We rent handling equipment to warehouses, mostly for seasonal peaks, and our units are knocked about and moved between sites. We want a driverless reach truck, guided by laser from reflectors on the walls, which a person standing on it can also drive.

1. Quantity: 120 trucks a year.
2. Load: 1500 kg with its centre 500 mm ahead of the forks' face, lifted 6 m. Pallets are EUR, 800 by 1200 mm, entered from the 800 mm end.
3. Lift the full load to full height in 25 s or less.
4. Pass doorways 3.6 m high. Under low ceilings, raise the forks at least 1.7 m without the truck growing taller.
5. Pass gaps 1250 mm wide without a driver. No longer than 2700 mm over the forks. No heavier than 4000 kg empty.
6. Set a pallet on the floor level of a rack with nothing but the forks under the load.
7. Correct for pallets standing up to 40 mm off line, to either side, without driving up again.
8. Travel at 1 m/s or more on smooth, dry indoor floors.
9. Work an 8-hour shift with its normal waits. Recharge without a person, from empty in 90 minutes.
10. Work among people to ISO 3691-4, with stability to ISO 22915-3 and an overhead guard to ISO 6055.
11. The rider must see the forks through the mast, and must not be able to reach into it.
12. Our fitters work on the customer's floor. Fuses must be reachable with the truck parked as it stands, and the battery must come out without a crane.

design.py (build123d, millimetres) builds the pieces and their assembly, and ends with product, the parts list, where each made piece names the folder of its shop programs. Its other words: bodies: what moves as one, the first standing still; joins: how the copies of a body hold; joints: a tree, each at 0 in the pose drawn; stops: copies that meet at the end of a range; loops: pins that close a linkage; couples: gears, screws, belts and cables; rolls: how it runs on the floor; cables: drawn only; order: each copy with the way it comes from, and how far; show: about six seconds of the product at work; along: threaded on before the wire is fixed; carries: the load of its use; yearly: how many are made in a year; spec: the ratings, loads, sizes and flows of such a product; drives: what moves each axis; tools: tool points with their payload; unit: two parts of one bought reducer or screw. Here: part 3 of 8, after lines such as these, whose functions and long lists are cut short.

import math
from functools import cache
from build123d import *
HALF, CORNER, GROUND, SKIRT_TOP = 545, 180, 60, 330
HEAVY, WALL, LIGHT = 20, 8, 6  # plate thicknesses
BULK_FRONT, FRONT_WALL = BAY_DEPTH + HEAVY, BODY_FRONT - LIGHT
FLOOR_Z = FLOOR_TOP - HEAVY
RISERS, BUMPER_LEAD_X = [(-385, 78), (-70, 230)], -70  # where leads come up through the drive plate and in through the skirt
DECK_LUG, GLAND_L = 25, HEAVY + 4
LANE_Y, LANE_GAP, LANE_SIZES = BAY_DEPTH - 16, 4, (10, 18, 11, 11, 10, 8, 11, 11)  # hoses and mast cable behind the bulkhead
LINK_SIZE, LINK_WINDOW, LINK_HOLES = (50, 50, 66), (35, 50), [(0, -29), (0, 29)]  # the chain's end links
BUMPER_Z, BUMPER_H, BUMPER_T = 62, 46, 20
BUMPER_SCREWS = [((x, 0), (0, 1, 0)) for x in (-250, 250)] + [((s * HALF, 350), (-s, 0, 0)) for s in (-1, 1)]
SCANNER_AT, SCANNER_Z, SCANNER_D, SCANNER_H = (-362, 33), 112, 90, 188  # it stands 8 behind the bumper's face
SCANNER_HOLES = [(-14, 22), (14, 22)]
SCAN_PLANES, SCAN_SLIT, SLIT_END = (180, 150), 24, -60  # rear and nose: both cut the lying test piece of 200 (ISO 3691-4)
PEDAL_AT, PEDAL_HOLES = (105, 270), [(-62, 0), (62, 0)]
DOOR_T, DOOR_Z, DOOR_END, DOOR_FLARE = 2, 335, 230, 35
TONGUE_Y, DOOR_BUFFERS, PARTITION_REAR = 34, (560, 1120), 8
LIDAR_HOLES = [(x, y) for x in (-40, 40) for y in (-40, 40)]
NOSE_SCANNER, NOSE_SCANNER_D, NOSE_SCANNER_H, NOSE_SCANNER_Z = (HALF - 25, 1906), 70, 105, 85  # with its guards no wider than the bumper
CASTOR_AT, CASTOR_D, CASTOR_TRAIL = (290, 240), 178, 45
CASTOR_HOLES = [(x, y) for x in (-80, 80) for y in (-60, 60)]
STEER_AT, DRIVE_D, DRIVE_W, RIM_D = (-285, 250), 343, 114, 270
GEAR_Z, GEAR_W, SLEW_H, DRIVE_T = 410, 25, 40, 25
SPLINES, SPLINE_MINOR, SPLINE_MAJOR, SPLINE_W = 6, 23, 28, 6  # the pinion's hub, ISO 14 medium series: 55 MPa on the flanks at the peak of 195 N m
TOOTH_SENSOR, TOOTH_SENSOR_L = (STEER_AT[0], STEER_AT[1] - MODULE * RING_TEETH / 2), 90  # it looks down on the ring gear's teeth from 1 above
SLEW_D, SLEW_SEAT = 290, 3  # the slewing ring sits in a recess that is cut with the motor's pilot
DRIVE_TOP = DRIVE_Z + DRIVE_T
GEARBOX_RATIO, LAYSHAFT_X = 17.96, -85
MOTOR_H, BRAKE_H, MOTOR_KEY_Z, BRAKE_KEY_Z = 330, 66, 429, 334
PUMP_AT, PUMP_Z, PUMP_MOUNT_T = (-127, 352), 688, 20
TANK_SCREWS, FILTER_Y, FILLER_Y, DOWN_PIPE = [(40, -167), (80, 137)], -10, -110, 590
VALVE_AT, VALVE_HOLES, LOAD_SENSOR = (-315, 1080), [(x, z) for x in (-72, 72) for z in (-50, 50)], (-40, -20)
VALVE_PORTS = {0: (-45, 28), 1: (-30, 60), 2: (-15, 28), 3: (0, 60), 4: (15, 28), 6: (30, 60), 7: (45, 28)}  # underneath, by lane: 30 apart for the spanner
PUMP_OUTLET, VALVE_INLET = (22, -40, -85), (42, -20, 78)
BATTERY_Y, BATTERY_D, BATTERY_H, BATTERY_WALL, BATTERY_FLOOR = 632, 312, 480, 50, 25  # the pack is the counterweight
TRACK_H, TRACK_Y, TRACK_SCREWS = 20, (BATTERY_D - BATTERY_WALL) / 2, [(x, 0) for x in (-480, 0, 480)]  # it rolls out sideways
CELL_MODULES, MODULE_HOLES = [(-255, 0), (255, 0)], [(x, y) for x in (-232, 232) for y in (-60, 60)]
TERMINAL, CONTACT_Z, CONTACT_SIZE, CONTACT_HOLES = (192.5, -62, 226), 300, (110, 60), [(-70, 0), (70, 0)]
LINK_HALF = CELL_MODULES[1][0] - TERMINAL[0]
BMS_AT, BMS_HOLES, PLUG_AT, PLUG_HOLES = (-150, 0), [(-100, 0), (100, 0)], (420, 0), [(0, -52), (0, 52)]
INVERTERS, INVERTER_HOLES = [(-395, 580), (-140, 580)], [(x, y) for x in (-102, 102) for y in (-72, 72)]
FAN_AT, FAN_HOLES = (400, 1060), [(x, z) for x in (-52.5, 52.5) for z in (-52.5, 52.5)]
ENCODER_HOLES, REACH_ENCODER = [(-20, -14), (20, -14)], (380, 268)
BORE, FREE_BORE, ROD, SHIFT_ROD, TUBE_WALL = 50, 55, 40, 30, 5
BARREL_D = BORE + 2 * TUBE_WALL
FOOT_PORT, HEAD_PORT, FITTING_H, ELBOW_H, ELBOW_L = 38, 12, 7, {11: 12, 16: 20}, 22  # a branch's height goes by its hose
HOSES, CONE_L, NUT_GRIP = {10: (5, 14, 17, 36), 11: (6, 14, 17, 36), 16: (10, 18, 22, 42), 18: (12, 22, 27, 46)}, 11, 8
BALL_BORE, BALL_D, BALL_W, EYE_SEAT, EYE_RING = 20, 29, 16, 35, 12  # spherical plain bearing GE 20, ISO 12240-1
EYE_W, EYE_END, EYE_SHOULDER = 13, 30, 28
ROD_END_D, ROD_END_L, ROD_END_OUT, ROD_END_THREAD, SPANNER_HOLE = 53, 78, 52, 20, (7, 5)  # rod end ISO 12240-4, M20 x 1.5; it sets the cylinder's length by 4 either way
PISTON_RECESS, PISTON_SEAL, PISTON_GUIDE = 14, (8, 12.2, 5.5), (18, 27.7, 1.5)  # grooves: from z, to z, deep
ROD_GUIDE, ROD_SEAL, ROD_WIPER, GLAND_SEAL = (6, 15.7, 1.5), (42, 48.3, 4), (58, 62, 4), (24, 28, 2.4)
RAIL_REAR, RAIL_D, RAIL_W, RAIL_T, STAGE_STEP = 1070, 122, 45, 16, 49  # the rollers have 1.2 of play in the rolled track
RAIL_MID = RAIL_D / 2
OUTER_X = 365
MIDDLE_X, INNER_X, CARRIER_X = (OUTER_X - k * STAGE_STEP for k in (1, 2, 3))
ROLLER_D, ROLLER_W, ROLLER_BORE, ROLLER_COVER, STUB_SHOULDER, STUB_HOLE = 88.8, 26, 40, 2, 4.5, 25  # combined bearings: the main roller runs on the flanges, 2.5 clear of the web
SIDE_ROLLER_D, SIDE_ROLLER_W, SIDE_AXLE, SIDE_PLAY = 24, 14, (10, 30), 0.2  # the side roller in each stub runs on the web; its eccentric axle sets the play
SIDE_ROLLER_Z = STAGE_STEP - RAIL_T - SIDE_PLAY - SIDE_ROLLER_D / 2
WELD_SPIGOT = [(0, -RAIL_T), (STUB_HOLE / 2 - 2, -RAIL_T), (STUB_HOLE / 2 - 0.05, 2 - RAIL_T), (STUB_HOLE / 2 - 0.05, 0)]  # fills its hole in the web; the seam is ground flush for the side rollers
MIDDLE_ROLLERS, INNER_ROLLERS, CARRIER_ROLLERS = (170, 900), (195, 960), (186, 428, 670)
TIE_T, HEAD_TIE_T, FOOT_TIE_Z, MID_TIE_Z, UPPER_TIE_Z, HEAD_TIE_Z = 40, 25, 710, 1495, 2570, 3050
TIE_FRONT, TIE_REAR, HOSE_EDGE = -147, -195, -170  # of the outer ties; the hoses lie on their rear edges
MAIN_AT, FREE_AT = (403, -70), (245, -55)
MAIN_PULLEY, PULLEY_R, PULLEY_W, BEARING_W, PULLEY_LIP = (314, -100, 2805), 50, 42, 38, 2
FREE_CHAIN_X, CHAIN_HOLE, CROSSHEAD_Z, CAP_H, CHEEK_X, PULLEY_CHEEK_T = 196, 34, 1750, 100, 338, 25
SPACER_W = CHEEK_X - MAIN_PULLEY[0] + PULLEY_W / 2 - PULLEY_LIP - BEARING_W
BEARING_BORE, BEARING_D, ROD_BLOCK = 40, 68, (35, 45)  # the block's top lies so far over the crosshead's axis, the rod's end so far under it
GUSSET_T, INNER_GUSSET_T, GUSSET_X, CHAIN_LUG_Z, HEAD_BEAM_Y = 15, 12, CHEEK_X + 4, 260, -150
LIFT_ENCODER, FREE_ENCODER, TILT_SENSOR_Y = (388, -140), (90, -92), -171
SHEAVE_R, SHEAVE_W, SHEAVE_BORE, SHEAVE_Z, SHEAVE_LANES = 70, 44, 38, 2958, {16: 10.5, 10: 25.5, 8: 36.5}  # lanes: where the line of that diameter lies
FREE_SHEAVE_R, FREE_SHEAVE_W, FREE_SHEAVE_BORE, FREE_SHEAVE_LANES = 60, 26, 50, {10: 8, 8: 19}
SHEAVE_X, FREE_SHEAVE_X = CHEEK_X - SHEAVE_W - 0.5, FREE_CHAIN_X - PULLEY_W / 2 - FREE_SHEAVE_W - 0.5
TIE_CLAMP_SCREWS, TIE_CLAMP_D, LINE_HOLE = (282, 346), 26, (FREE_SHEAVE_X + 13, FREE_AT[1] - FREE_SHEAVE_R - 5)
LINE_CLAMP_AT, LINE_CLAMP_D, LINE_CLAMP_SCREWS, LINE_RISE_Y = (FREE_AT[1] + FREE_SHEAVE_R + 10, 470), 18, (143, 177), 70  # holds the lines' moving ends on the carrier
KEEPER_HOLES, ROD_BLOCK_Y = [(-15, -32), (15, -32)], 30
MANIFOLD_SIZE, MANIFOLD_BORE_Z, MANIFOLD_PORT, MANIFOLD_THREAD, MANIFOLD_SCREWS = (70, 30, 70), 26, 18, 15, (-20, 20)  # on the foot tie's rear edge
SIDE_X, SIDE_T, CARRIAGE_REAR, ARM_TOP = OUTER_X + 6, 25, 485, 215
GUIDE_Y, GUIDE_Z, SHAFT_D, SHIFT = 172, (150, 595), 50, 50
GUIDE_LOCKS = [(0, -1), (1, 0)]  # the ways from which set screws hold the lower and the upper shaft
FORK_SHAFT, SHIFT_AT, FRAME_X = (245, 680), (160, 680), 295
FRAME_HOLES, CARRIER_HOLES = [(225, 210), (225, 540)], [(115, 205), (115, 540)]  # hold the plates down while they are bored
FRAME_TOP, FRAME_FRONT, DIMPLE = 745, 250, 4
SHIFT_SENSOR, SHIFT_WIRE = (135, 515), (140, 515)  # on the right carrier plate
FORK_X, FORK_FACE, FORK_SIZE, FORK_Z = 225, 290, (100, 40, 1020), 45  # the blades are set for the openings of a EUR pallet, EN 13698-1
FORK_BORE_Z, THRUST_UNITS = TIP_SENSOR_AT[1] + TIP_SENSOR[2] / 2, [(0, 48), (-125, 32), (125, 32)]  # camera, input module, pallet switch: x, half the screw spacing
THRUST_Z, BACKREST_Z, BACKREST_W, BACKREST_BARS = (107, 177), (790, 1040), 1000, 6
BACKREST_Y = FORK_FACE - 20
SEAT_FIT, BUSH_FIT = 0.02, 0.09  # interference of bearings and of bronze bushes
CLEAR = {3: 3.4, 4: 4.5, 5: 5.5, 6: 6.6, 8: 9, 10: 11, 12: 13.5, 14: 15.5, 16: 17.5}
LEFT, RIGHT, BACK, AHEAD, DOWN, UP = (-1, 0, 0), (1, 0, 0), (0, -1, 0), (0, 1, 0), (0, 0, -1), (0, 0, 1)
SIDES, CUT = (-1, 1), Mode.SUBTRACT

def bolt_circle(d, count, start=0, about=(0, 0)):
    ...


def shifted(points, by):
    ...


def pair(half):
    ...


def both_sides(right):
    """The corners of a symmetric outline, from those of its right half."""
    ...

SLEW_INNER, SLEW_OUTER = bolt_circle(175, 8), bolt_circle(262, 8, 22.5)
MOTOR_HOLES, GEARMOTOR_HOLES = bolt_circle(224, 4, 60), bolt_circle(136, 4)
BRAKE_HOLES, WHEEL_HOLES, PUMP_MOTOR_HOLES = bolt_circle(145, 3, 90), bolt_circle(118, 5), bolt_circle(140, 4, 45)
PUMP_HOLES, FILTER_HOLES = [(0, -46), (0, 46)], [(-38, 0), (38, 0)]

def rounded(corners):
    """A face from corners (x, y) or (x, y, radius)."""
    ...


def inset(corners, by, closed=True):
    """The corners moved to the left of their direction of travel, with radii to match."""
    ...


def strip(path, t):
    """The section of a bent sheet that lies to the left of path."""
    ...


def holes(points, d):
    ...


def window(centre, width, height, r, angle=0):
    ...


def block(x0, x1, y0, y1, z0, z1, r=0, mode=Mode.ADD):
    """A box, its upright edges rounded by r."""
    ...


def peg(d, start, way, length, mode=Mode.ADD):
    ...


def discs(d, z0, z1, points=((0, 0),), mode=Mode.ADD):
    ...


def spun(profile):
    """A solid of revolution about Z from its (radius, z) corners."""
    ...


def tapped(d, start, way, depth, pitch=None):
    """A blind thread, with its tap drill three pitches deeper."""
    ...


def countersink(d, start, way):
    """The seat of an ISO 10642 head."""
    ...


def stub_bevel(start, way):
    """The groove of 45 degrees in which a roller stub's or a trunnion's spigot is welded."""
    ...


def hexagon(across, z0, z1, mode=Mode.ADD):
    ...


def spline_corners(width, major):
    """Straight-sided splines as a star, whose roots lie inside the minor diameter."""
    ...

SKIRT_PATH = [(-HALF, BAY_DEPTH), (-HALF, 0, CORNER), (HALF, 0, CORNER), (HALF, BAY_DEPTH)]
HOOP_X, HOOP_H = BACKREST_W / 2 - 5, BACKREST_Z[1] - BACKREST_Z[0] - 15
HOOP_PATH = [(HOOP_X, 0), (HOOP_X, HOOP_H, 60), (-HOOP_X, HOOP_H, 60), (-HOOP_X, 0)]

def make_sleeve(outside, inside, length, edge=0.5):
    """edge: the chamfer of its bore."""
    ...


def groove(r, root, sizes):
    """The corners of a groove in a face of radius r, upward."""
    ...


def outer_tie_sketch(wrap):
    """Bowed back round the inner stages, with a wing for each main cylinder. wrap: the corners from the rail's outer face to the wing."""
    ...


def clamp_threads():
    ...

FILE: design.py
def make_mast_tie():
    with BuildPart() as p:
        with BuildSketch():
            outer_tie_sketch([(OUTER_X, 90), (OUTER_X + 20, 90, 10)])
            holes(pair(OUTER_X), 8)  # reliefs for the rails' corners
            holes(shifted(pair(MAIN_AT[0]), (0, MAIN_AT[1])), BARREL_D + 2)
            holes(shifted(pair(MAIN_PULLEY[0]), (0, MAIN_PULLEY[1] - PULLEY_R)), CLEAR[16])
            holes(shifted(ENCODER_HOLES, LIFT_ENCODER), CLEAR[6])
        extrude(amount=TIE_T)
        clamp_threads()
    return p.part


def make_lift_manifold():
    """Shares the lift's oil between the two sides; its three ports are M18 x 1.5. Its back lies on y = 0."""
    width, depth, height = MANIFOLD_SIZE
    with BuildPart() as p:
        block(-width / 2, width / 2, -depth, 0, 0, height)
        peg(MANIFOLD_PORT - 1.5, (-width / 2, -depth / 2, MANIFOLD_BORE_Z), RIGHT, width, CUT)
        for s in SIDES:
            peg(MANIFOLD_PORT, (s * width / 2, -depth / 2, MANIFOLD_BORE_Z), (-s, 0, 0), MANIFOLD_THREAD, CUT)
        tapped(MANIFOLD_PORT, (0, -depth / 2, 0), UP, MANIFOLD_THREAD, 1.5)
        for x in MANIFOLD_SCREWS:
            peg(CLEAR[6], (x, 0, height - TIE_T / 2), BACK, depth, CUT)
    return p.part


def line_clamp(screws, screw_d, margin, depth, first, lanes):
    """Holds lines against a face on y = 0 and squeezes each by 0.5. Drawn for the right side; turned over, it fits the left."""
    left, right = screws[0] - margin, screws[1] + margin
    with BuildPart() as p:
        with BuildSketch():
            add(rounded([(left, -depth, 3), (right, -depth, 3), (right, 0), (left, 0)]))
            for d, lane in lanes.items():
                with Locations((first + lane, 0)):
                    SlotOverall(2 * (d - 0.5), d - 0.5, rotation=90, mode=CUT)
        extrude(amount=HEAVY / 2, both=True)
        for x in screws:
            peg(CLEAR[screw_d], (x, 0, 0), BACK, depth, CUT)
    return p.part


@cache
def make_tie_clamp():
    return line_clamp(TIE_CLAMP_SCREWS, 6, 9, TIE_CLAMP_D, SHEAVE_X, SHEAVE_LANES)


@cache
def make_carrier_clamp():
    """The lines are drawn taut over the crosshead's sheaves before it is shut."""
    return line_clamp(LINE_CLAMP_SCREWS, 5, 6, LINE_CLAMP_D, FREE_SHEAVE_X, FREE_SHEAVE_LANES)


@cache
def make_clamp_bar():
    """Stands in from a carrier plate."""
    with BuildPart() as p:
        block(LINE_CLAMP_SCREWS[0] - 10, CARRIER_X - HEAVY, 0, 10, -15, 15)
        for x in LINE_CLAMP_SCREWS:
            peg(5, (x, 0, 0), AHEAD, 10, CUT)
    return p.part


def gusset(depth, height, t):
    with BuildPart() as p:
        with BuildSketch():
            add(rounded([(0, 0), (-depth, 0), (-depth, -20), (-15, -height), (0, -height)]))
        extrude(amount=t)
    return p.part


@cache
def make_tie_gusset():
    """Under the inner mast's foot, below a free-lift cylinder."""
    return gusset(100, 170, INNER_GUSSET_T)


@cache
def make_mast_gusset():
    """Under an outer tie; it reaches past the main cylinder and the chain's anchor."""
    return gusset(165, 200, GUSSET_T)


@cache
def make_hose_guard():
    """Hangs under the upper tie behind each main cylinder."""
    width = 105 - GUSSET_T
    with BuildPart() as p:
        with BuildSketch():
            add(rounded([(0, 0), (0, -400, 10), (width, -400, 10), (width, 0)]))
            for z, lean in ((-80, 50), (-195, -10), (-310, -50)):
                window((width / 2, z), 76, 14, 6, lean)
        extrude(amount=LIGHT)
    return p.part


def make_middle_foot():
    with BuildPart() as p:
        with BuildSketch():
            add(rounded(both_sides([(MIDDLE_X, -60, 15), (MIDDLE_X, 0), (MIDDLE_X - RAIL_W, 0), (MIDDLE_X - RAIL_W, -6)])))
        extrude(amount=TIE_T)
    return p.part


def make_head_tie():
    with BuildPart() as p:
        with BuildSketch():
            add(rounded(both_sides([(CHEEK_X, TIE_FRONT, 35), (CHEEK_X, -14, 4), (MIDDLE_X - 26, -14, 4), (MIDDLE_X - 26, 0), (MIDDLE_X, 0), (MIDDLE_X, RAIL_D - 15), (OUTER_X, RAIL_D - 15, 20),
                                    (447, -20, 30), (447, -135, 25), (390, -205, 40)])))
            holes(shifted(pair(MAIN_AT[0]), (0, MAIN_AT[1])), ROD + 2)
        extrude(amount=HEAD_TIE_T)
    return p.part


def make_head_beam():
    """Runs out behind the rod caps, and takes the couple between each rod and its pulley."""
    with BuildPart() as p:
        with BuildSketch():
            add(rounded(both_sides([(410, 0), (410, 20), (320, 70, 20)])))
        extrude(amount=HEAVY)
    return p.part


@cache
def make_rod_cap():
    with BuildPart() as p:
        add(spun([(21.2, 0), (30, 0), (30, CAP_H - 6), (24, CAP_H), (6.75, CAP_H), (6.75, CAP_H - 30), (20.2, CAP_H - 30), (20.2, 1)]))
    return p.part


@cache
def make_pulley_cheek():
    top = HEAD_TIE_Z - MAIN_PULLEY[2]
    with BuildPart() as p:
        with BuildSketch():
            add(rounded(both_sides([(45, -45, 40), (70, top)])))
            holes([(0, 0)], BEARING_BORE)
            holes([(0, SHEAVE_Z - MAIN_PULLEY[2])], 12)
        extrude(amount=PULLEY_CHEEK_T)
    return p.part


@cache
def make_chain_pulley():
    """24 between its flanges for an LH1044 leaf chain (ISO 4347). Its shoulder lies on the bearing's outer side, so it can't walk off."""
    tread, flange, w, seat, shoulder = PULLEY_R - 8, PULLEY_R + 2, PULLEY_W, (BEARING_D - SEAT_FIT) / 2, PULLEY_LIP + BEARING_W
    with BuildPart() as p:
        add(spun([(seat + 1, 0), (flange - 1, 0), (flange, 1), *groove(flange, tread, (w / 2 - 12, w / 2 + 12)), (flange, w - 1), (flange - 1, w), (seat - 4, w), (seat - 4, shoulder), (seat, shoulder), (seat, 1)]))
    return p.part


@cache
def make_pulley_pin():
    """Welded into its cheek, on which its collar lies at z = 0; the end washer clamps the bearing against the collar."""
    r, end, tail = BEARING_BORE / 2, SPACER_W + BEARING_W - 0.2, 5 - PULLEY_CHEEK_T
    with BuildPart() as p:
        add(spun([(0, tail), (r - 1, tail), (r - 0.05, tail + 1), (r - 0.05, 0), (r + 5, 0), (r + 5, SPACER_W), (r - 0.01, SPACER_W), (r - 0.01, end - 1), (r - 1, end), (0, end)]))
        tapped(8, (0, 0, end), DOWN, 18)
    return p.part


@cache
def make_pulley_spacer():
    return make_sleeve(BEARING_BORE + 10, BEARING_BORE + 0.2, SPACER_W)


def sheave(r, w, bore, lanes):
    """Each line lies in a groove of its own, 0.5 wider than itself and deeper than its middle."""
    bore, flange = bore / 2 + 0.15, r + 12
    grooves = [corner for d, z in lanes.items() for corner in groove(flange, r, (z - d / 2 - 0.25, z + d / 2 + 0.25))]
    with BuildPart() as p:
        add(spun([(bore + 0.5, 0), (flange, 0), *grooves, (flange, w), (bore + 0.5, w), (bore, w - 0.5), (bore, 0.5)]))
    return p.part


@cache
def make_hose_sheave():
    return sheave(SHEAVE_R, SHEAVE_W, SHEAVE_BORE, SHEAVE_LANES)


@cache
def make_crosshead_sheave():
    return sheave(FREE_SHEAVE_R, FREE_SHEAVE_W, FREE_SHEAVE_BORE, FREE_SHEAVE_LANES)


@cache
def make_sheave_pin():
    """Its end is screwed against the cheek at z = 0."""
    r, length = SHEAVE_BORE / 2, SHEAVE_W + 1
    with BuildPart() as p:
        add(spun([(CLEAR[12] / 2, 0), (r - 0.5, 0), (r, 0.5), (r, length), (24, length), (24, length + 3), (CLEAR[12] / 2, length + 3)]))
        countersink(12, (0, 0, length + 3), DOWN)
    return p.part


def inner_tie_sketch(ear):
    """Bowed back round the carrier's chains; the lowest has ears for the main chains."""
    front = [(150, -85, 15), (176, -45, 15), (203, -31, 15), (INNER_X - RAIL_W, -14, 10), (INNER_X - RAIL_W, 0), (INNER_X, 0)]
    flank = [(297, -33, 10), (333, -33, 10), (333, -74, 10), (287, -74, 10)] if ear else [(288, -22, 10), (288, -66, 30)]
    add(rounded(both_sides(front + flank + [(281, -108, 15), (248, -140, 25)])))
    holes(shifted(pair(LINE_HOLE[0]), (0, LINE_HOLE[1])), 25)


def make_inner_foot():
    with BuildPart() as p:
        with BuildSketch():
            inner_tie_sketch(True)
            holes(shifted(pair(FREE_AT[0]), (0, FREE_AT[1])), CLEAR[12])
            holes(shifted(pair(MAIN_PULLEY[0]), (0, MAIN_PULLEY[1] + PULLEY_R)) + shifted(pair(FREE_CHAIN_X), (0, FREE_AT[1] - PULLEY_R)), CLEAR[16])
        extrude(amount=TIE_T)
    return p.part


@cache
def make_inner_tie():
    with BuildPart() as p:
        with BuildSketch():
            inner_tie_sketch(False)
            holes(shifted(pair(FREE_AT[0]), (0, FREE_AT[1])), FREE_BORE + 2 * TUBE_WALL + 1)
            holes(shifted(pair(FREE_CHAIN_X), (0, FREE_AT[1] - PULLEY_R)), CHAIN_HOLE)  # the chain measures 28 over its corners
            holes(shifted(ENCODER_HOLES, FREE_ENCODER), CLEAR[6])
        extrude(amount=TIE_T)
    return p.part


def crosshead_profile(fillet=()):
    shoulder, end, r, seat = FREE_CHAIN_X - PULLEY_W / 2 + PULLEY_LIP, FREE_AT[0] + 25, BEARING_BORE / 2 - 0.01, FREE_SHEAVE_BORE / 2
    half = [(seat + 3, FREE_SHEAVE_X - 0.5), (seat, FREE_SHEAVE_X - 0.5), (seat, shoulder), (r, shoulder, *fillet), (r, end - 1), (r - 1, end), (0, end)]
    return [(c[0], -c[1], *c[2:]) for c in reversed(half)] + half


def make_crosshead():
    """It is bent hardest at the bearings' shoulders, which have as large a fillet as the bearings allow."""
    with BuildPart() as p:
        add(spun(crosshead_profile((0.8,))))
        for s in SIDES:
            peg(12.5, (0, -BEARING_BORE / 2, s * FREE_AT[0]), AHEAD, BEARING_BORE, CUT)
    return p.part


@cache
def make_rod_block():
    """Joins a free-lift rod to the crosshead, whose axis is X."""
    top, low = ROD_BLOCK[0], -ROD_BLOCK[1] - 15
    with BuildPart() as p:
        block(-25, 25, -ROD_BLOCK_Y, ROD_BLOCK_Y, low, top)
        peg(BEARING_BORE, (-25, 0, 0), RIGHT, 50, CUT)
        discs(ROD + 0.2, low, -ROD_BLOCK[1], mode=CUT)
        discs(CLEAR[12], low, top, mode=CUT)
        for x, z in KEEPER_HOLES:
            tapped(6, (x, -ROD_BLOCK_Y, z), AHEAD, 12)
    return p.part


@cache
def make_line_keeper():
    """Reaches from a rod block over chain and sheave, 2 clear of the flanges, so that no line can leave its groove. Drawn for the right side; turned over, it fits the left."""
    tip, step = FREE_SHEAVE_X - FREE_AT[0] - 3, FREE_CHAIN_X - PULLEY_W / 2 - FREE_AT[0] + 3
    with BuildPart() as p:
        with BuildSketch():
            add(rounded([(-24, -42, 5), (24, -42, 5), (24, 88, 35), (tip, 88, 5), (tip, 68, 2), (step, 68, 3), (step, 54, 3), (-24, 54, 6)]))
            holes(KEEPER_HOLES, CLEAR[6])
        extrude(amount=LIGHT / 2, both=True)
    return p.part


# Carrier and fork frame
def make_carrier_plate(top, carries_cylinder):
    nose, waist = GUIDE_Y + 42, 140
    low, high = GUIDE_Z
    with BuildPart() as p:
        with BuildSketch():
            add(rounded([(12, low - 42, 20), (nose, low - 42, 35), (nose, low + 45, 35), (waist, low + 130, 60), (waist, high - 130, 60), (nose, high - 45, 35), (nose, high + 25, 20), *top]))
            holes([(GUIDE_Y, z) for z in GUIDE_Z], SHAFT_D)
            holes([(RAIL_MID, z) for z in CARRIER_ROLLERS], STUB_HOLE)
            holes(CARRIER_HOLES, CLEAR[8])
            if carries_cylinder:
                holes([SHIFT_AT], CLEAR[12])
            else:
                holes(shifted([(0, -32), (0, 32)], SHIFT_SENSOR), 6)
                holes([SHIFT_WIRE], CLEAR[8])
        extrude(amount=HEAVY)
        for z, way in zip(GUIDE_Z, GUIDE_LOCKS):
            peg(10, (GUIDE_Y, z, HEAVY / 2), (*way, 0), nose - GUIDE_Y, CUT)
        inner_face, outward = (HEAVY, DOWN) if carries_cylinder else (0, UP)
        for z in CARRIER_ROLLERS:
            stub_bevel((RAIL_MID, z, inner_face), outward)
    return p.part


def make_left_carrier_plate():
    return make_carrier_plate([(SHIFT_AT[0] + 34, SHIFT_AT[1] - 35, 20), (SHIFT_AT[0] + 34, SHIFT_AT[1] + 36, 20), (12, SHIFT_AT[1] + 36, 20)], True)


def make_right_carrier_plate():
    return make_carrier_plate([(GUIDE_Y, GUIDE_Z[1] + 55, 20), (128, GUIDE_Z[1] + 55, 5), (128, SHIFT_AT[1] + 36, 5), (12, SHIFT_AT[1] + 36, 20)], False)


@cache
def make_carrier_tie():
    with BuildPart() as p:
        with BuildSketch():
            Rectangle(2 * (CARRIER_X - HEAVY), 90)
        extrude(amount=HEAVY)
    return p.part


@cache
def make_chain_lug():
    """Wraps the rear edge of a carrier plate."""
    plate = CARRIER_X - HEAVY
    with BuildPart() as p:
        with BuildSketch():
            add(rounded([(plate - 24, -24, 18), (CARRIER_X - 2, -24, 18), (CARRIER_X - 2, 12), (plate, 12), (plate, 85), (plate - 24, 60)]))
            holes([(FREE_CHAIN_X, FREE_AT[1] + PULLEY_R)], CLEAR[16])
        extrude(amount=HEAVY)
    return p.part


def make_shaft(length, locks):
    """A set screw enters a dimple at locks to either side of the middle."""
    with BuildPart() as p:
        add(spun([(0, -length / 2), (SHAFT_D / 2 - 2, -length / 2), (SHAFT_D / 2 - 0.02, 2 - length / 2), (SHAFT_D / 2 - 0.02, length / 2 - 2), (SHAFT_D / 2 - 2, length / 2), (0, length / 2)]))
        for s in SIDES:
            add(Plane((SHAFT_D / 2, 0, s * locks), z_dir=LEFT) * spun([(0, 0), (5.25, 0), (5.25, DIMPLE), (0, DIMPLE + 3.15)]), mode=CUT)
    return p.part


@cache
def make_guide_shaft():
    return make_shaft(2 * (FRAME_X + HEAVY + SHIFT), CARRIER_X - HEAVY / 2)


def make_fork_shaft():
    return make_shaft(2 * (FRAME_X + HEAVY), FRAME_X + HEAVY / 2)


@cache
def make_frame_plate():
    rear, low = GUIDE_Y - 44, THRUST_Z[0]
    with BuildPart() as p:
        with BuildSketch():
            add(rounded([(rear, low, 25), (FRAME_FRONT, low, 10), (FRAME_FRONT, 612, 20), (FORK_FACE, 645, 20), (FORK_FACE, FRAME_TOP), (BACKREST_Y - 20, FRAME_TOP),
                         (rear, SHIFT_AT[1] + 40, 20)]))
            holes([(GUIDE_Y, z) for z in GUIDE_Z], 58)
            holes([FORK_SHAFT], SHAFT_D)
            holes([SHIFT_AT], CLEAR[12])
            holes(FRAME_HOLES, CLEAR[8])
        extrude(amount=HEAVY)
        countersink(12, (*SHIFT_AT, HEAVY), DOWN)
        peg(10, (FORK_FACE, FORK_SHAFT[1], HEAVY / 2), LEFT, 25, CUT)
        for z in GUIDE_Z:  # from a grease nipple to each bush
            peg(6, (FRAME_FRONT, z, HEAVY / 2), LEFT, 8, CUT)
            peg(5, (FRAME_FRONT, z, HEAVY / 2), LEFT, FRAME_FRONT - GUIDE_Y, CUT)
    return p.part


@cache
def make_shift_bush():
    with BuildPart() as p:
        add(make_sleeve(58 + BUSH_FIT, SHAFT_D + 0.3, HEAVY))  # room for the bush to close and the shaft to bend
        discs(SHAFT_D + 2, HEAVY / 2 - 2, HEAVY / 2 + 2, mode=CUT)  # spreads the grease round the shaft
        peg(3, (0, 0, HEAVY / 2), RIGHT, 30, CUT)
    return p.part


def make_thrust_bar():
    """The forks' heels lean on it."""
    with BuildPart() as p:
        Box(2 * FRAME_X, THRUST_Z[1] - THRUST_Z[0], 30, align=(Align.CENTER, Align.CENTER, Align.MAX))
        with Locations(*(spot for x, half in THRUST_UNITS for spot in shifted(pair(half), (x, 0)))):
            Hole(3)
    return p.part


@cache
def make_backrest_post():
    with BuildPart() as p:
        Box(HEAVY, 40, BACKREST_Z[0] - FRAME_TOP, align=(Align.CENTER, Align.CENTER, Align.MIN))
    return p.part


def make_backrest_bar():
    with BuildPart() as p:
        Box(BACKREST_W, 40, 15, align=(Align.CENTER, Align.CENTER, Align.MIN))
    return p.part


def make_backrest_hoop():
    with BuildPart() as p:
        extrude(Plane.XZ * strip(HOOP_PATH, LIGHT), 15, both=True)
    return p.part


@cache
def make_backrest_rod():
    with BuildPart() as p:
        discs(10, 0, HOOP_H - LIGHT)
    return p.part


# Standard parts
@cache
def make_cap_screw(d, length):
    with BuildPart() as p:
        discs(d, -length, 0)
        discs({3: 5.5, 4: 7, 5: 8.5, 6: 10, 8: 13, 10: 16}.get(d, 1.5 * d), 0, d)
        hexagon(0.8 * d, 0.45 * d, d, CUT)
    return p.part


@cache
def make_button_screw(d, length):
    with BuildPart() as p:
        add(spun([(0, -length), (d / 2, -length), (d / 2, 0), (0.875 * d, 0), (0.8 * d, 0.22 * d), (0.38 * d, 0.55 * d), (0, 0.55 * d)]))
        hexagon(0.6 * d, 0.2 * d, d, CUT)
    return p.part


@cache
def make_sunk_screw(d, length):
    with BuildPart() as p:
        add(spun([(0, -length), (d / 2, -length), (d / 2, -0.62 * d), (1.12 * d, 0), (0, 0)]))
        hexagon(0.62 * d, -0.4 * d, 0, CUT)
    return p.part


@cache
def make_set_screw(d, length):
    with BuildPart() as p:
        discs(d, -length, 0)
        hexagon(d / 2, -d / 2, 0, CUT)
    return p.part


@cache
def make_nut(d, across, height):
    with BuildPart() as p:
        hexagon(across, 0, height)
        Hole(d / 2)
    return p.part


@cache
def make_ring(inside, outside, z0, z1):
    with BuildPart() as p:
        discs(outside, z0, z1)
        Hole(inside / 2)
    return p.part


@cache
def make_wiper(rod):
    """Its heel fills the groove; its lip is 1 under the rod's size."""
    r = rod / 2
    with BuildPart() as p:
        add(spun([(r + 0.8, 0), (r + 4, 0), (r + 4, 4), (r + 1.8, 4), (r + 1.8, 5), (r + 0.4, 7), (r - 0.5, 7), (r + 0.8, 3)]))
    return p.part


@cache
def make_rod_seal(rod):
    """A U-cup, its lips toward the oil; each stands 0.5 proud."""
    r, (low, high, deep) = rod / 2, ROD_SEAL
    with BuildPart() as p:
        add(spun([(r - 0.5, low + 0.5), (r + 1, low + 0.5), (r + deep / 2, low + 3), (r + deep - 1, low + 0.5), (r + deep + 0.5, low + 0.5), (r + deep, low + 4), (r + deep, high), (r + 0.1, high), (r + 0.1, low + 4)]))
    return p.part


@cache
def make_piston_seal(bore):
    """It seals both ways; its crown stands 0.7 proud."""
    r, (low, high, deep) = bore / 2, PISTON_SEAL
    with BuildPart() as p:
        add(spun([(r - deep, low + 0.1), (r - 0.3, low + 0.1), (r + 0.7, low + 1.2), (r + 0.7, high - 1.2), (r - 0.3, high - 0.1), (r - deep, high - 0.1)]))
    return p.part


@cache
def make_guide_ring(inside, sizes):
    """A strip that is laid round its groove."""
    low, high, t = sizes
    with BuildPart() as p:
        add(make_ring(inside, inside + 2 * t, low + 0.1, high - 0.1))
        block(0, inside, -0.75, 0.75, low, high, mode=CUT)
    return p.part


@cache
def make_grommet(hole, bore, t):
    a, b = bore / 2, hole / 2
    with BuildPart() as p:
        add(spun([(a, -3), (b - 0.5, -3), (b + 0.7, 0), (b, 0), (b, t), (b + 2.5, t), (b + 2.5, t + 2), (a, t + 2)]))
    return p.part


def make_edge_trim(width, height, r, t):
    with BuildPart() as p:
        for z0, z1, out in ((-3, 0, 0.7), (0, t, 0), (t, t + 2, 4)):
            block(-width / 2 - out, width / 2 + out, -height / 2 - out, height / 2 + out, z0, z1, r + out)
        block(2 - width / 2, width / 2 - 2, 2 - height / 2, height / 2 - 2, -3, t + 2, r - 2, CUT)
    return p.part


@cache
def make_fitting(d, across, bore):
    with BuildPart() as p:
        discs(d, -min(0.75 * d, 18), 0)
        hexagon(across, 0, FITTING_H)
        discs(bore + 2, FITTING_H, 2 * FITTING_H)
        Hole(bore / 2)
    return p.part


@cache
def make_breather():
    with BuildPart() as p:
        add(spun([(0, -8), (6, -8), (6, 0), (7, 0), (7, 9, 2), (0, 9)]))
        hexagon(15, 0, 5)
    return p.part


def cone_stub(hose, start, way):
    """A hexagon and the threaded 24 degree cone that takes that hose's swivel nut."""
    _, d, flats, _ = HOSES[hose]
    seat = Plane(start, z_dir=way)
    extrude(seat * rounded(bolt_circle(flats / math.cos(math.pi / 6), 6)), FITTING_H, dir=way)
    peg(d, start, way, FITTING_H + CONE_L)


@cache
def make_adaptor(hose):
    """Straight, for the manifold's ports."""
    with BuildPart() as p:
        discs(MANIFOLD_PORT, -12, 0)
        cone_stub(hose, (0, 0, 0), UP)
        Hole(HOSES[hose][0] / 2)
    return p.part


@cache
def make_elbow(hose, *branches):
    """An elbow or tee for a cylinder's port. Its taper thread seals there; its body swivels, and each branch ends in a 24 degree cone."""
    centre, (bore, d, _, _) = (0, 0, ELBOW_H[hose]), HOSES[hose]
    with BuildPart() as p:
        discs(12, -9, 0)
        hexagon(17, 0, 4)
        discs(d + 4, 4, centre[2] + d / 2 + 1)
        for way in branches:
            peg(d, centre, way, ELBOW_L)
        discs(7, -9, centre[2] + 4, mode=CUT)
        for way in branches:
            peg(bore + 0.5 * (way == UP), centre, way, ELBOW_L, CUT)
    return p.part


@cache
def make_hose_end(hose):
    """Swivel nut, nipple and ferrule, crimped on the hose at the bench. It meets the cone at z = 0."""
    bore, d, flats, length = HOSES[hose]
    with BuildPart() as p:
        hexagon(flats, -NUT_GRIP, NUT_GRIP)
        discs(bore + 4, NUT_GRIP, NUT_GRIP + 4)
        discs(hose + 4, NUT_GRIP + 4, length)
        discs(d, -NUT_GRIP, 0, mode=CUT)
        Hole(bore / 2)
    return p.part


def ball_seat():
    """The room of a spherical bearing's ball, whose pin lies along Y."""
    Sphere(BALL_D / 2 + 0.03, rotation=(90, 0, 0), mode=CUT)


@cache
def make_bearing_ball():
    with BuildPart() as p:
        Sphere(BALL_D / 2, rotation=(90, 0, 0))
        Box(2 * BALL_D, BALL_W, 2 * BALL_D, mode=Mode.INTERSECT)
        peg(BALL_BORE, (0, -BALL_W, 0), AHEAD, 2 * BALL_W, CUT)
    return p.part


@cache
def make_eye_bearing():
    with BuildPart() as p:
        add(Plane.XZ.offset(-EYE_RING / 2) * make_sleeve(EYE_SEAT, BALL_BORE, EYE_RING))
        ball_seat()
    return p.part

@cache
def make_rod_end():
    r = ROD_END_THREAD / 2
    with BuildPart() as p:
        peg(ROD_END_D, (0, -EYE_W / 2, 0), AHEAD, EYE_W)
        add(spun([(0, -ROD_END_L), (r, -ROD_END_L), (r, -34), (6, -26), (6, -20), (0, -20)]))
        block(-r + 1, r - 1, -6, 6, -34, -20, 5)
        ball_seat()
    return p.part


@cache
def make_roller_stub():
    """The hub of a combined bearing, which travels along X. The side roller's axle lies in a slot across its end."""
    end, seat, (axle, length) = STUB_SHOULDER + ROLLER_W - ROLLER_COVER, (ROLLER_BORE + SEAT_FIT) / 2, SIDE_AXLE
    with BuildPart() as p:
        add(spun([*WELD_SPIGOT, (26, 0), (26, STUB_SHOULDER), (seat, STUB_SHOULDER), (seat, end - 1), (seat - 1, end), (0, end)]))
        side_roller_room()
        block(-axle / 2, axle / 2, -length / 2, length / 2, SIDE_ROLLER_Z - axle / 2, end, mode=CUT)
    return p.part


def side_roller_room():
    x, y = SIDE_ROLLER_D / 2 + 1, SIDE_ROLLER_W / 2 + 0.5
    block(-x, x, -y, y, SIDE_ROLLER_Z - x, SIDE_ROLLER_Z + x, mode=CUT)


@cache
def make_side_roller():
    """With its axle, whose square ends the bearing's cover holds down."""
    axle, length = SIDE_AXLE
    with BuildPart() as p:
        peg(SIDE_ROLLER_D, (0, -SIDE_ROLLER_W / 2, SIDE_ROLLER_Z), AHEAD, SIDE_ROLLER_W)
        block(-axle / 2, axle / 2, -length / 2, length / 2, SIDE_ROLLER_Z - axle / 2, STUB_SHOULDER + ROLLER_W - ROLLER_COVER)
    return p.part


@cache
def make_track_roller():
    """With the cover, through which the side roller stands out."""
    r, low, top = ROLLER_D / 2, STUB_SHOULDER, STUB_SHOULDER + ROLLER_W
    with BuildPart() as p:
        add(spun([(ROLLER_BORE / 2 + 0.5, low), (r - 0.5, low), (r, low + 0.5), (r, top - 0.5), (r - 0.5, top), (0, top), (0, top - ROLLER_COVER), (ROLLER_BORE / 2, top - ROLLER_COVER), (ROLLER_BORE / 2, low + 0.5)]))
        side_roller_room()
    return p.part


@cache
def make_line_bush():
    """1 oversize; it lines a tie's hole and grips two lines."""
    with BuildPart() as p:
        add(spun([(0, -3), (12, -3), (13.5, 0), (13, 0), (13, TIE_T), (14.5, TIE_T), (14.5, TIE_T + 2), (0, TIE_T + 2)]))
        for d, lane in FREE_SHEAVE_LANES.items():
            discs(d - 0.5, -3, TIE_T + 2, [(FREE_SHEAVE_X + lane - LINE_HOLE[0], 0)], CUT)
    return p.part


@cache
def make_chain_link():
    """An end link of the energy chain, which runs along y; its threads face +x."""
    (w, l, h), (inner_w, inner_h) = LINK_SIZE, LINK_WINDOW
    with BuildPart() as p:
        Box(w, l, h)
        Box(inner_w, l, inner_h, mode=CUT)
        for y, z in LINK_HOLES:
            peg(5, (w / 2, y, z), LEFT, 12, CUT)
    return p.part


@cache
def make_grease_nipple():
    with BuildPart() as p:
        add(spun([(0, -6), (3, -6), (3, 3), (2.2, 5), (2.2, 6.5), (3.25, 8), (2.2, 10), (0, 10)]))
        hexagon(7, 0, 3)
    return p.part


@cache
def make_rubber_mount():
    with BuildPart() as p:
        add(spun([(0, 11), (4, 11), (4, 0), (12.5, 0), (12.5, PUMP_MOUNT_T), (4, PUMP_MOUNT_T), (4, PUMP_MOUNT_T + 16), (0, PUMP_MOUNT_T + 16)]))
    return p.part


@cache
def make_o_ring(bore, cord):
    with BuildPart() as p:
        Torus((bore + cord) / 2, cord / 2)
    return p.part


@cache
def make_tyre(inside, outside, width):
    seat = inside / 2 + 0.05  # the bonding coat
    with BuildPart() as p:
        add(spun([(seat, -width / 2), (outside / 2, 3 - width / 2, 5), (outside / 2, width / 2 - 3, 5), (seat, width / 2)]))
    return p.part


@cache
def make_spacer(d, across, length, stud):
    """A hexagon pillar with a stud below and a thread above."""
    with BuildPart() as p:
        hexagon(across, 0, length)
        discs(d, -stud, 0)
        discs(d, length - 2.5 * d, length, mode=CUT)
    return p.part


def make_key(floor, width, height, length):
    """floor: from the shaft's axis to the bottom of its keyway."""
    with BuildPart() as p:
        block(floor, floor + height, -width / 2, width / 2, 0, length)
    return p.part


@cache
def make_chain_anchor():
    with BuildPart() as p:
        discs(16, -65, 25)
        block(-11, 11, -9, 9, 25, 60, 3)
        peg(6, (-11, 0, 50), RIGHT, 22, CUT)
    return p.part


@cache
def make_buffer():
    with BuildPart() as p:
        add(spun([(0, -16), (4, -16), (4, 0), (22, 0), (18, CARRIAGE_REAR - BULK_FRONT), (0, CARRIAGE_REAR - BULK_FRONT)]))
    return p.part


# Drive unit: the gearbox has its z from the floor, about the steering axis
def gearbox_parts(play):
    """The input shaft, layshaft and output shaft; with play, the room that they turn in."""
    centre, x = DRIVE_D / 2, LAYSHAFT_X
    grown = lambda d, start, way, length: Solid.make_cylinder(d / 2 + play, length + 2 * play, Plane(Vector(start) - Vector(way) * play, z_dir=way))
    return ([grown(40, (0, 0, 358), UP, 104), grown(62, (0, 0, 395), UP, 16)],
            [grown(128, (x, 0, 358), UP, 24), grown(26, (x, 0, 280), UP, 80), grown(32, (x, 0, centre + 50), UP, 60)],
            [grown(150, (x - 17, 0, centre), LEFT, 20), grown(55, (x - 45, 0, centre), RIGHT, 104)])


def make_gearbox_case():
    centre = DRIVE_D / 2
    with BuildPart() as p:
        add(spun([(0, 350), (150, 350), (156, 360), (156, GEAR_Z), (70.93, GEAR_Z), (70.93, GEAR_Z + GEAR_W - 2), (69.99, GEAR_Z + GEAR_W - 1), (69.99, 463), (69, 464), (0, 464)]))
        with BuildSketch(Plane.YZ.offset(-64)):
            add(rounded([(-88, centre - 88, 80), (88, centre - 88, 80), (88, centre + 30), (70, 351), (-70, 351), (-88, centre + 30)]))
        extrude(amount=-74)
        peg(130, (-64, 0, centre), RIGHT, 35)
        peg(100, (-138, 0, centre), LEFT, 8)
        for spot in SLEW_INNER:
            discs(10, GEAR_Z - 23, GEAR_Z, [spot], CUT)
        for shaft in gearbox_parts(0.05):
            for room in shaft:
                add(room, mode=CUT)
        discs(40.1, 460, 464, mode=CUT)
        discs(20, 358, 382, [(-20, 0)], CUT)  # where the spur gears mesh
    return p.part


def make_gearbox_input():
    with BuildPart() as p:
        add(gearbox_parts(0)[0])
        add(spun([(0, 425), (12, 425), (12, 460), (13, 462), (0, 462)]), mode=CUT)
        block(0, 15.3, -4, 4, 425, 462, mode=CUT)
    return p.part


def make_gearbox_layshaft():
    with BuildPart() as p:
        add(gearbox_parts(0)[1])
    return p.part


def make_gearbox_output():
    centre = DRIVE_D / 2
    with BuildPart() as p:
        add(gearbox_parts(0)[2])
        peg(150, (-28, 0, centre), RIGHT, 18)
        peg(79.9, (-10, 0, centre), RIGHT, 16)
        for y, z in WHEEL_HOLES:
            peg(14, (-10, y, centre + z), LEFT, 18, CUT)
    return p.part


def make_slewing_inner():
    with BuildPart() as p:
        add(spun([(70, 0), (105, 0), (105, 14), (112, 21), (105, 28), (105, SLEW_H - 5), (70, SLEW_H - 5)]))
        discs(CLEAR[10], 0, SLEW_H, SLEW_INNER, CUT)
        discs(17.5, SLEW_H - 16, SLEW_H, SLEW_INNER, CUT)
    return p.part


def make_slewing_outer():
    with BuildPart() as p:
        add(spun([(105.05, 5), (SLEW_D / 2 - 0.05, 5), (SLEW_D / 2 - 0.05, SLEW_H - 1), (SLEW_D / 2 - 1, SLEW_H), (105.05, SLEW_H), (105.05, 28), (112.05, 21), (105.05, 14)]))
        discs(10, 5, SLEW_H, SLEW_OUTER, CUT)
    return p.part


def end_shield(d, z0, z1, count):
    """A ribbed motor end."""
    discs(d - 12, z0, z1)
    discs(d, z0, z0 + 10)
    with Locations((0, 0, z0)), PolarLocations(d / 2 - 6, count):
        Box(11, 8, z1 - z0 - 4, align=(Align.CENTER, Align.CENTER, Align.MIN))


def make_traction_motor():
    with BuildPart() as p:
        discs(129.9, -10, 0)
        discs(200, 0, 16)
        discs(28, 0, 16, MOTOR_HOLES)
        discs(190, 16, MOTOR_H - 70)
        end_shield(200, MOTOR_H - 70, MOTOR_H, 20)
        block(-26, 46, -116, -80, 170, 240, 6)  # terminal box
        discs(CLEAR[10], 0, 16, MOTOR_HOLES, CUT)
        discs(8, MOTOR_H - 18, MOTOR_H, BRAKE_HOLES, CUT)
        discs(113, 60, 250, mode=CUT)
        discs(30.05, -10, MOTOR_H, mode=CUT)
    return p.part


def make_traction_rotor():
    low, top = 427 - DRIVE_TOP, MOTOR_H + BRAKE_H + 20
    with BuildPart() as p:
        add(spun([(0, low), (11, low), (12, low + 2), (12, top - 2), (11, top), (0, top)]))
        discs(30, -10, MOTOR_H + 2)
        discs(112, 60.1, 249.9)
        block(8, 13, -4, 4, MOTOR_KEY_Z - DRIVE_TOP, MOTOR_KEY_Z + 32 - DRIVE_TOP, mode=CUT)
        block(8, 13, -4, 4, BRAKE_KEY_Z, BRAKE_KEY_Z + 25, mode=CUT)
    return p.part


def make_brake():
    with BuildPart() as p:
        add(spun([(20, 0), (82.5, 0), (82.5, 8), (80, 8), (80, 22), (82.5, 22), (82.5, BRAKE_H - 3), (80, BRAKE_H), (13, BRAKE_H), (13, 32), (20, 32), (20, 20), (62, 20), (62, 8), (20, 8)]))
        discs(CLEAR[8], 0, BRAKE_H, BRAKE_HOLES, CUT)
        discs(4, BRAKE_H - 10, BRAKE_H, pair(36), CUT)
    return p.part


def make_brake_disc():
    with BuildPart() as p:
        discs(38, 2, 31)
        discs(122, 8.15, 19.85)
        discs(24, 2, 31, mode=CUT)
        block(0, 15.3, -4, 4, 2, 31, mode=CUT)
    return p.part


def make_traction_encoder():
    with BuildPart() as p:
        discs(84, 0, 4)
        discs(58, 4, 34)
        discs(24.2, 0, 24, mode=CUT)
        discs(CLEAR[4], 0, 4, pair(36), CUT)
    return p.part


def make_steering_gearmotor():
    with BuildPart() as p:
        discs(71.9, -DRIVE_T, 0)
        discs(116, 0, 12)
        discs(24, 0, 12, GEARMOTOR_HOLES)
        block(-68, 68, -12, 12, 0, 12)
        block(-12, 12, -68, 68, 0, 12)
        discs(100, 12, 115)
        discs(110, 115, 225)
        end_shield(114, 225, 270, 12)
        discs(60, 270, 300)  # absolute encoder
        discs(CLEAR[8], 0, 12, GEARMOTOR_HOLES, CUT)
        discs(30.05, -DRIVE_T, 60, mode=CUT)
        discs(70, 20, 40, mode=CUT)
    return p.part


def make_steering_output():
    top, low = GEAR_Z + GEAR_W + 2 - DRIVE_TOP, GEAR_Z - 1.5 - DRIVE_TOP
    with BuildPart() as p:
        discs(30, top, 59)
        discs(69, 20.1, 39.9)
        discs(SPLINE_MINOR - 0.02, low, top)
        extrude(Pos(0, 0, low) * rounded(spline_corners(SPLINE_W - 0.08, SPLINE_MAJOR - 0.4)), top - low, dir=UP)
        discs(8, low, low + 20, mode=CUT)
    return p.part


def make_tooth_sensor():
    with BuildPart() as p:
        discs(12, 0, TOOTH_SENSOR_L - 12)
        discs(10, TOOTH_SENSOR_L - 12, TOOTH_SENSOR_L)  # keyed socket
    return p.part


def make_castor_mount():
    """Plate, spring housing and swivel bearing, hanging from z = 0."""
    with BuildPart() as p:
        block(-100, 100, -80, 80, -14, 0, 14)
        discs(110, -88, -14)
        discs(CLEAR[12], -14, 0, CASTOR_HOLES, CUT)
        discs(45.05, -88, -20, mode=CUT)
        discs(70, -50, -35, mode=CUT)
    return p.part


def make_castor_fork():
    axle = CASTOR_D / 2 - FLOOR_Z
    with BuildPart() as p:
        discs(45, -90, -21)
        discs(69, -49.9, -35.1)
        discs(104, -106, -88.1)
        with BuildSketch(Plane.YZ):
            add(rounded([(45, -106), (-50, -106), (-CASTOR_TRAIL - 34, axle - 34, 30), (-CASTOR_TRAIL + 34, axle - 34, 30)]))
            holes([(-CASTOR_TRAIL, axle)], 30.05)
        extrude(amount=16, both=True)
    return p.part


def make_castor_wheels():
    r = CASTOR_D / 2
    half = [(15, 16.1), (30, 16.1), (30, 19), (r, 19, 5), (r, 95, 5), (0, 95)]
    with BuildPart() as p:
        add(spun([(c[0], -c[1], *c[2:]) for c in reversed(half)] + half))
    return p.part


# Hydraulic units
def make_pump_motor():
    with BuildPart() as p:
        end_shield(168, 0, 50, 16)
        discs(162, 50, 270)
        end_shield(168, 270, 335, 16)
        block(-40, 40, -100, -70, 190, 255, 6)  # terminal box
        discs(8, 0, 20, PUMP_MOTOR_HOLES + PUMP_HOLES, CUT)
        discs(36.1, 0, 30, mode=CUT)
    return p.part


def make_gear_pump():
    """Hangs from z = 0, its spigot and shaft in the motor."""
    with BuildPart() as p:
        discs(36, 0, 25)
        block(-22, 22, -56, 56, -18, 0, 20)
        block(-42, 42, -36, 36, -135, -18, 14)
        peg(42, (-42, 0, -85), LEFT, 12)
        peg(24, PUMP_OUTLET, AHEAD, 10)
        cone_stub(18, PUMP_OUTLET, BACK)
        discs(CLEAR[8], -18, 0, PUMP_HOLES, CUT)
    return p.part


def make_valve_block():
    """Its back lies on z = 0; four sections, each with two solenoids on top, and the hoses' adaptors underneath."""
    with BuildPart() as p:
        block(-84, 84, -62, 62, 0, 12, 6)
        block(-60, 60, -40, 40, 12, 78)
        for x in (-45, -15, 15, 45):
            for z in (30, 62):
                peg(28, (x, 40, z), AHEAD, 50)
        for lane, (x, z) in VALVE_PORTS.items():
            cone_stub(LANE_SIZES[lane], (x, -40, z), BACK)
        cone_stub(18, VALVE_INLET, UP)
        discs(CLEAR[8], 0, 12, VALVE_HOLES, CUT)
        discs(12, 66, 78, [LOAD_SENSOR], CUT)
    return p.part


def make_load_sensor():
    """Reads the lift's pressure, and so the load on the forks."""
    with BuildPart() as p:
        discs(12, -10, 0)
        hexagon(22, 0, 8)
        discs(20, 8, 45)
    return p.part


@cache
def make_tank_plug(glass):
    with BuildPart() as p:
        discs(24, -12, 0)
        hexagon(30, 0, 9)
        if glass:
            discs(20, 7, 9, mode=CUT)
    return p.part


@cache
def make_roller_track():
    half = BATTERY_WALL / 2
    with BuildPart() as p:
        block(-HALF, HALF, -half, half, 0, TRACK_H - 4)
        block(-HALF, HALF, 3 - half, half - 3, 4, TRACK_H, mode=CUT)
        for k in range(14):
            peg(14, (80 * (k - 6.5), 3 - half, TRACK_H - 7), AHEAD, 2 * half - 6)
        discs(CLEAR[6], 0, 4, TRACK_SCREWS, CUT)
        for spot in TRACK_SCREWS:
            countersink(6, (*spot, 4), DOWN)
    return p.part


@cache
def make_door_buffer():
    """0.5 higher than the gap behind the locked door."""
    with BuildPart() as p:
        add(spun([(0, -6), (1.5, -6), (1.5, 0), (4, 0), (3, PARTITION_REAR - DOOR_T + 0.5), (0, PARTITION_REAR - DOOR_T + 0.5)]))
    return p.part


def make_return_filter():
    with BuildPart() as p:
        discs(55, -160, 0)
        discs(28, -DOWN_PIPE, -160)  # it ends under the lowest oil level
        block(-47, 47, -20, 20, 0, 8, 12)
        add(spun([(0, 0), (31, 0), (31, 52, 8), (0, 52)]))
        discs(CLEAR[6], 0, 8, FILTER_HOLES, CUT)
    return p.part


def make_filler_cap():
    with BuildPart() as p:
        add(spun([(0, -WALL), (12, -WALL), (12, 0), (18, 0), (18, 22), (27, 22), (27, 42, 5), (0, 42)]))
    return p.part


# Electrical units
def make_cased_unit(length, width, height, spots):
    """A case on a base plate whose ends take the screws."""
    with BuildPart() as p:
        block(-length / 2, length / 2, -width / 2, width / 2, 0, 5, 5)
        block(20 - length / 2, length / 2 - 20, -width / 2, width / 2, 5, height, 5)
        block(24 - length / 2, length / 2 - 24, -width / 2 + 4, -width / 2 + 20, height, height + 10)  # keyed socket
        discs(CLEAR[6], 0, 5, spots, CUT)
    return p.part


@cache
def make_inverter():
    with BuildPart() as p:
        add(make_cased_unit(230, 170, 75, INVERTER_HOLES))
        discs(18, 75, 92, [(x, 45) for x in (-72, -36, 0, 36, 72)])  # U, V, W, B-, B+
    return p.part


def make_switchgear(length, width, height, half):
    """A contactor or fuse holder with two studs."""
    with BuildPart() as p:
        block(-length / 2, length / 2, -width / 2, width / 2, 0, 5, 5)
        block(10 - half, half - 10, -width / 2, width / 2, 5, height, 5)
        discs(14, height, height + 16, pair(half - 22))
        discs(CLEAR[6], 0, 5, pair(half), CUT)
    return p.part


@cache
def make_cell_module():
    with BuildPart() as p:
        block(-242, 242, -90, 90, 0, 8, 5)
        for k in range(8):
            x = 55 * (k - 3.5)
            block(x - 27, x + 27, -87, 87, 8, 212, 3)
        for k in range(7):  # busbars
            x, y = 55 * (k - 3), 62 * (-1) ** k
            block(x - 42, x + 42, y - 12, y + 12, 212, 216)
        terminals = shifted(pair(TERMINAL[0]), (0, TERMINAL[1]))
        discs(16, 212, TERMINAL[2], terminals)
        discs(8, 210, TERMINAL[2], terminals, CUT)
        discs(CLEAR[8], 0, 8, MODULE_HOLES, CUT)
    return p.part


def make_pack_fuse():
    """Bolted across the two modules' inner terminals."""
    with BuildPart() as p:
        block(-LINK_HALF - 13, LINK_HALF + 13, -13, 13, 0, 4, 4)
        block(-26, 26, -18, 18, -6, 18, 4)
        discs(CLEAR[8], 0, 4, pair(LINK_HALF), CUT)
    return p.part


def make_charging_contacts():
    """Its flange lies inside the case on z = 0; its two plates end flush with the outside."""
    w, h = CONTACT_SIZE[0] / 2, CONTACT_SIZE[1] / 2
    with BuildPart() as p:
        block(-w - 26, w + 26, -h - 8, h + 8, -6, 0, 8)
        block(-w, w, -h, h, 0, HEAVY - 2, 8)
        for x, _ in pair(27):
            block(x - 20, x + 20, 6 - h, h - 6, HEAVY - 2, HEAVY, 4)
        discs(CLEAR[6], -6, 0, CONTACT_HOLES, CUT)
    return p.part


def make_battery_plug():
    with BuildPart() as p:
        block(-32, 32, -62, 62, 0, 5, 5)
        block(-45, 40, -42, 42, 5, 42, 6)
        discs(CLEAR[6], 0, 5, PLUG_HOLES, CUT)
    return p.part


def make_fan_guard():
    with BuildPart() as p:
        block(-60, 60, -60, 60, 0, 4, 6)
        Hole(56)
        for d in range(20, 112, 18):
            add(make_ring(d - 4, d, 0, 4))
        with Locations((0, 0, 2)), PolarLocations(0, 2, 0, 180):
            Box(114, 3, 4)
        discs(CLEAR[4], 0, 4, FAN_HOLES, CUT)
    return p.part


def make_fan():
    with BuildPart() as p:
        block(-60, 60, -60, 60, 0, 25, 6)
        Hole(57)
        discs(44, 0, 25)
        with Locations((0, 0, 1)), PolarLocations(0, 2):
            Box(116, 6, 2)
        with Locations((0, 0, 13)), PolarLocations(37, 7):
            Box(34, 22, 2, rotation=(35, 0, 0))
        discs(CLEAR[4], 0, 25, FAN_HOLES, CUT)
    return p.part


def make_safety_scanner():
    r, plane = SCANNER_D / 2, SCAN_PLANES[0] - SCANNER_Z
    with BuildPart() as p:
        add(spun([(0, 0), (r, 0, 4), *groove(r, r - 3, (38, 44)), *groove(r, r - 14, (plane - 14, plane + 18)), (r, SCANNER_H, 8), (0, SCANNER_H)]))
        discs(6, 0, 14, SCANNER_HOLES, CUT)
    return p.part


@cache
def make_nose_scanner():
    r, plane = NOSE_SCANNER_D / 2, SCAN_PLANES[1] - NOSE_SCANNER_Z
    with BuildPart() as p:
        add(spun([(0, 0), (r, 0, 3), *groove(r, r - 8, (plane - 14, plane + 14)), (r, NOSE_SCANNER_H, 6), (0, NOSE_SCANNER_H)]))
        discs(6, 0, 14, SCANNER_HOLES, CUT)
    return p.part


def make_lidar():
    with BuildPart() as p:
        sections = [Pos(0, 0, z) * rounded(both_sides([(w, -w, r), (w, w, r)])) for z, w, r in ((0, 57, 18), (70, 54, 22), (135, 42, 34))]
        loft(sections, ruled=True)
        discs(6, 0, 14, LIDAR_HOLES, CUT)
    return p.part


def make_lidar_head():
    with BuildPart() as p:
        add(spun([(0, 135), (38, 135), (33, 200, 8), (0, 200)]))
    return p.part


@cache
def make_work_lamp():
    """Hangs from z = 0 and shines along +y."""
    with BuildPart() as p:
        discs(26, -50, 0)
        add(Plane((0, -35, -95), z_dir=AHEAD) * spun([(0, 0), (36, 0, 10), (52, 35), (52, 62, 4), (0, 62)]))
        discs(8, -18, 0, mode=CUT)
    return p.part


@cache
def make_draw_wire_encoder():
    with BuildPart() as p:
        block(-40, 40, -30, 30, 0, 78, 8)
        discs(14, 78, 88)
        discs(6, 0, 14, ENCODER_HOLES, CUT)
    return p.part


def make_pedal():
    with BuildPart() as p:
        block(-70, 70, -40, 40, 0, 5, 8)
        block(-52, 52, -38, 38, 5, 14, 8)
        discs(16, -GLAND_L, 0)  # cable gland
        discs(CLEAR[6], 0, 5, PEDAL_HOLES, CUT)
    return p.part


def make_pedal_tread():
    with BuildPart() as p:
        block(-48, 48, -32, 32, 14, 26, 10)
    return p.part


def make_bumper():
    with BuildPart() as p:
        path = inset([(x, min(y, 440), *r) for x, y, *r in SKIRT_PATH], -BUMPER_T, closed=False)
        extrude(strip(path, BUMPER_T), BUMPER_H, dir=UP)
        outside = [e for e in p.edges() if abs((e @ 0).Z - (e @ 1).Z) < 0.01 and (abs((e @ 0.5).X) > HALF + 10 or (e @ 0.5).Y < -10 or e.geom_type == GeomType.CIRCLE and e.radius > CORNER + 1)]
        fillet(outside, 9)
        peg(9, (BUMPER_LEAD_X, -1, BUMPER_H / 2), AHEAD, GLAND_L + 1)  # the lead's sleeve
        for spot, way in BUMPER_SCREWS:
            start = Vector(*spot, BUMPER_H / 2)
            peg(CLEAR[6], start, -Vector(way), BUMPER_T, CUT)
            peg(12, start - Vector(way) * 5, -Vector(way), BUMPER_T, CUT)
    return p.part
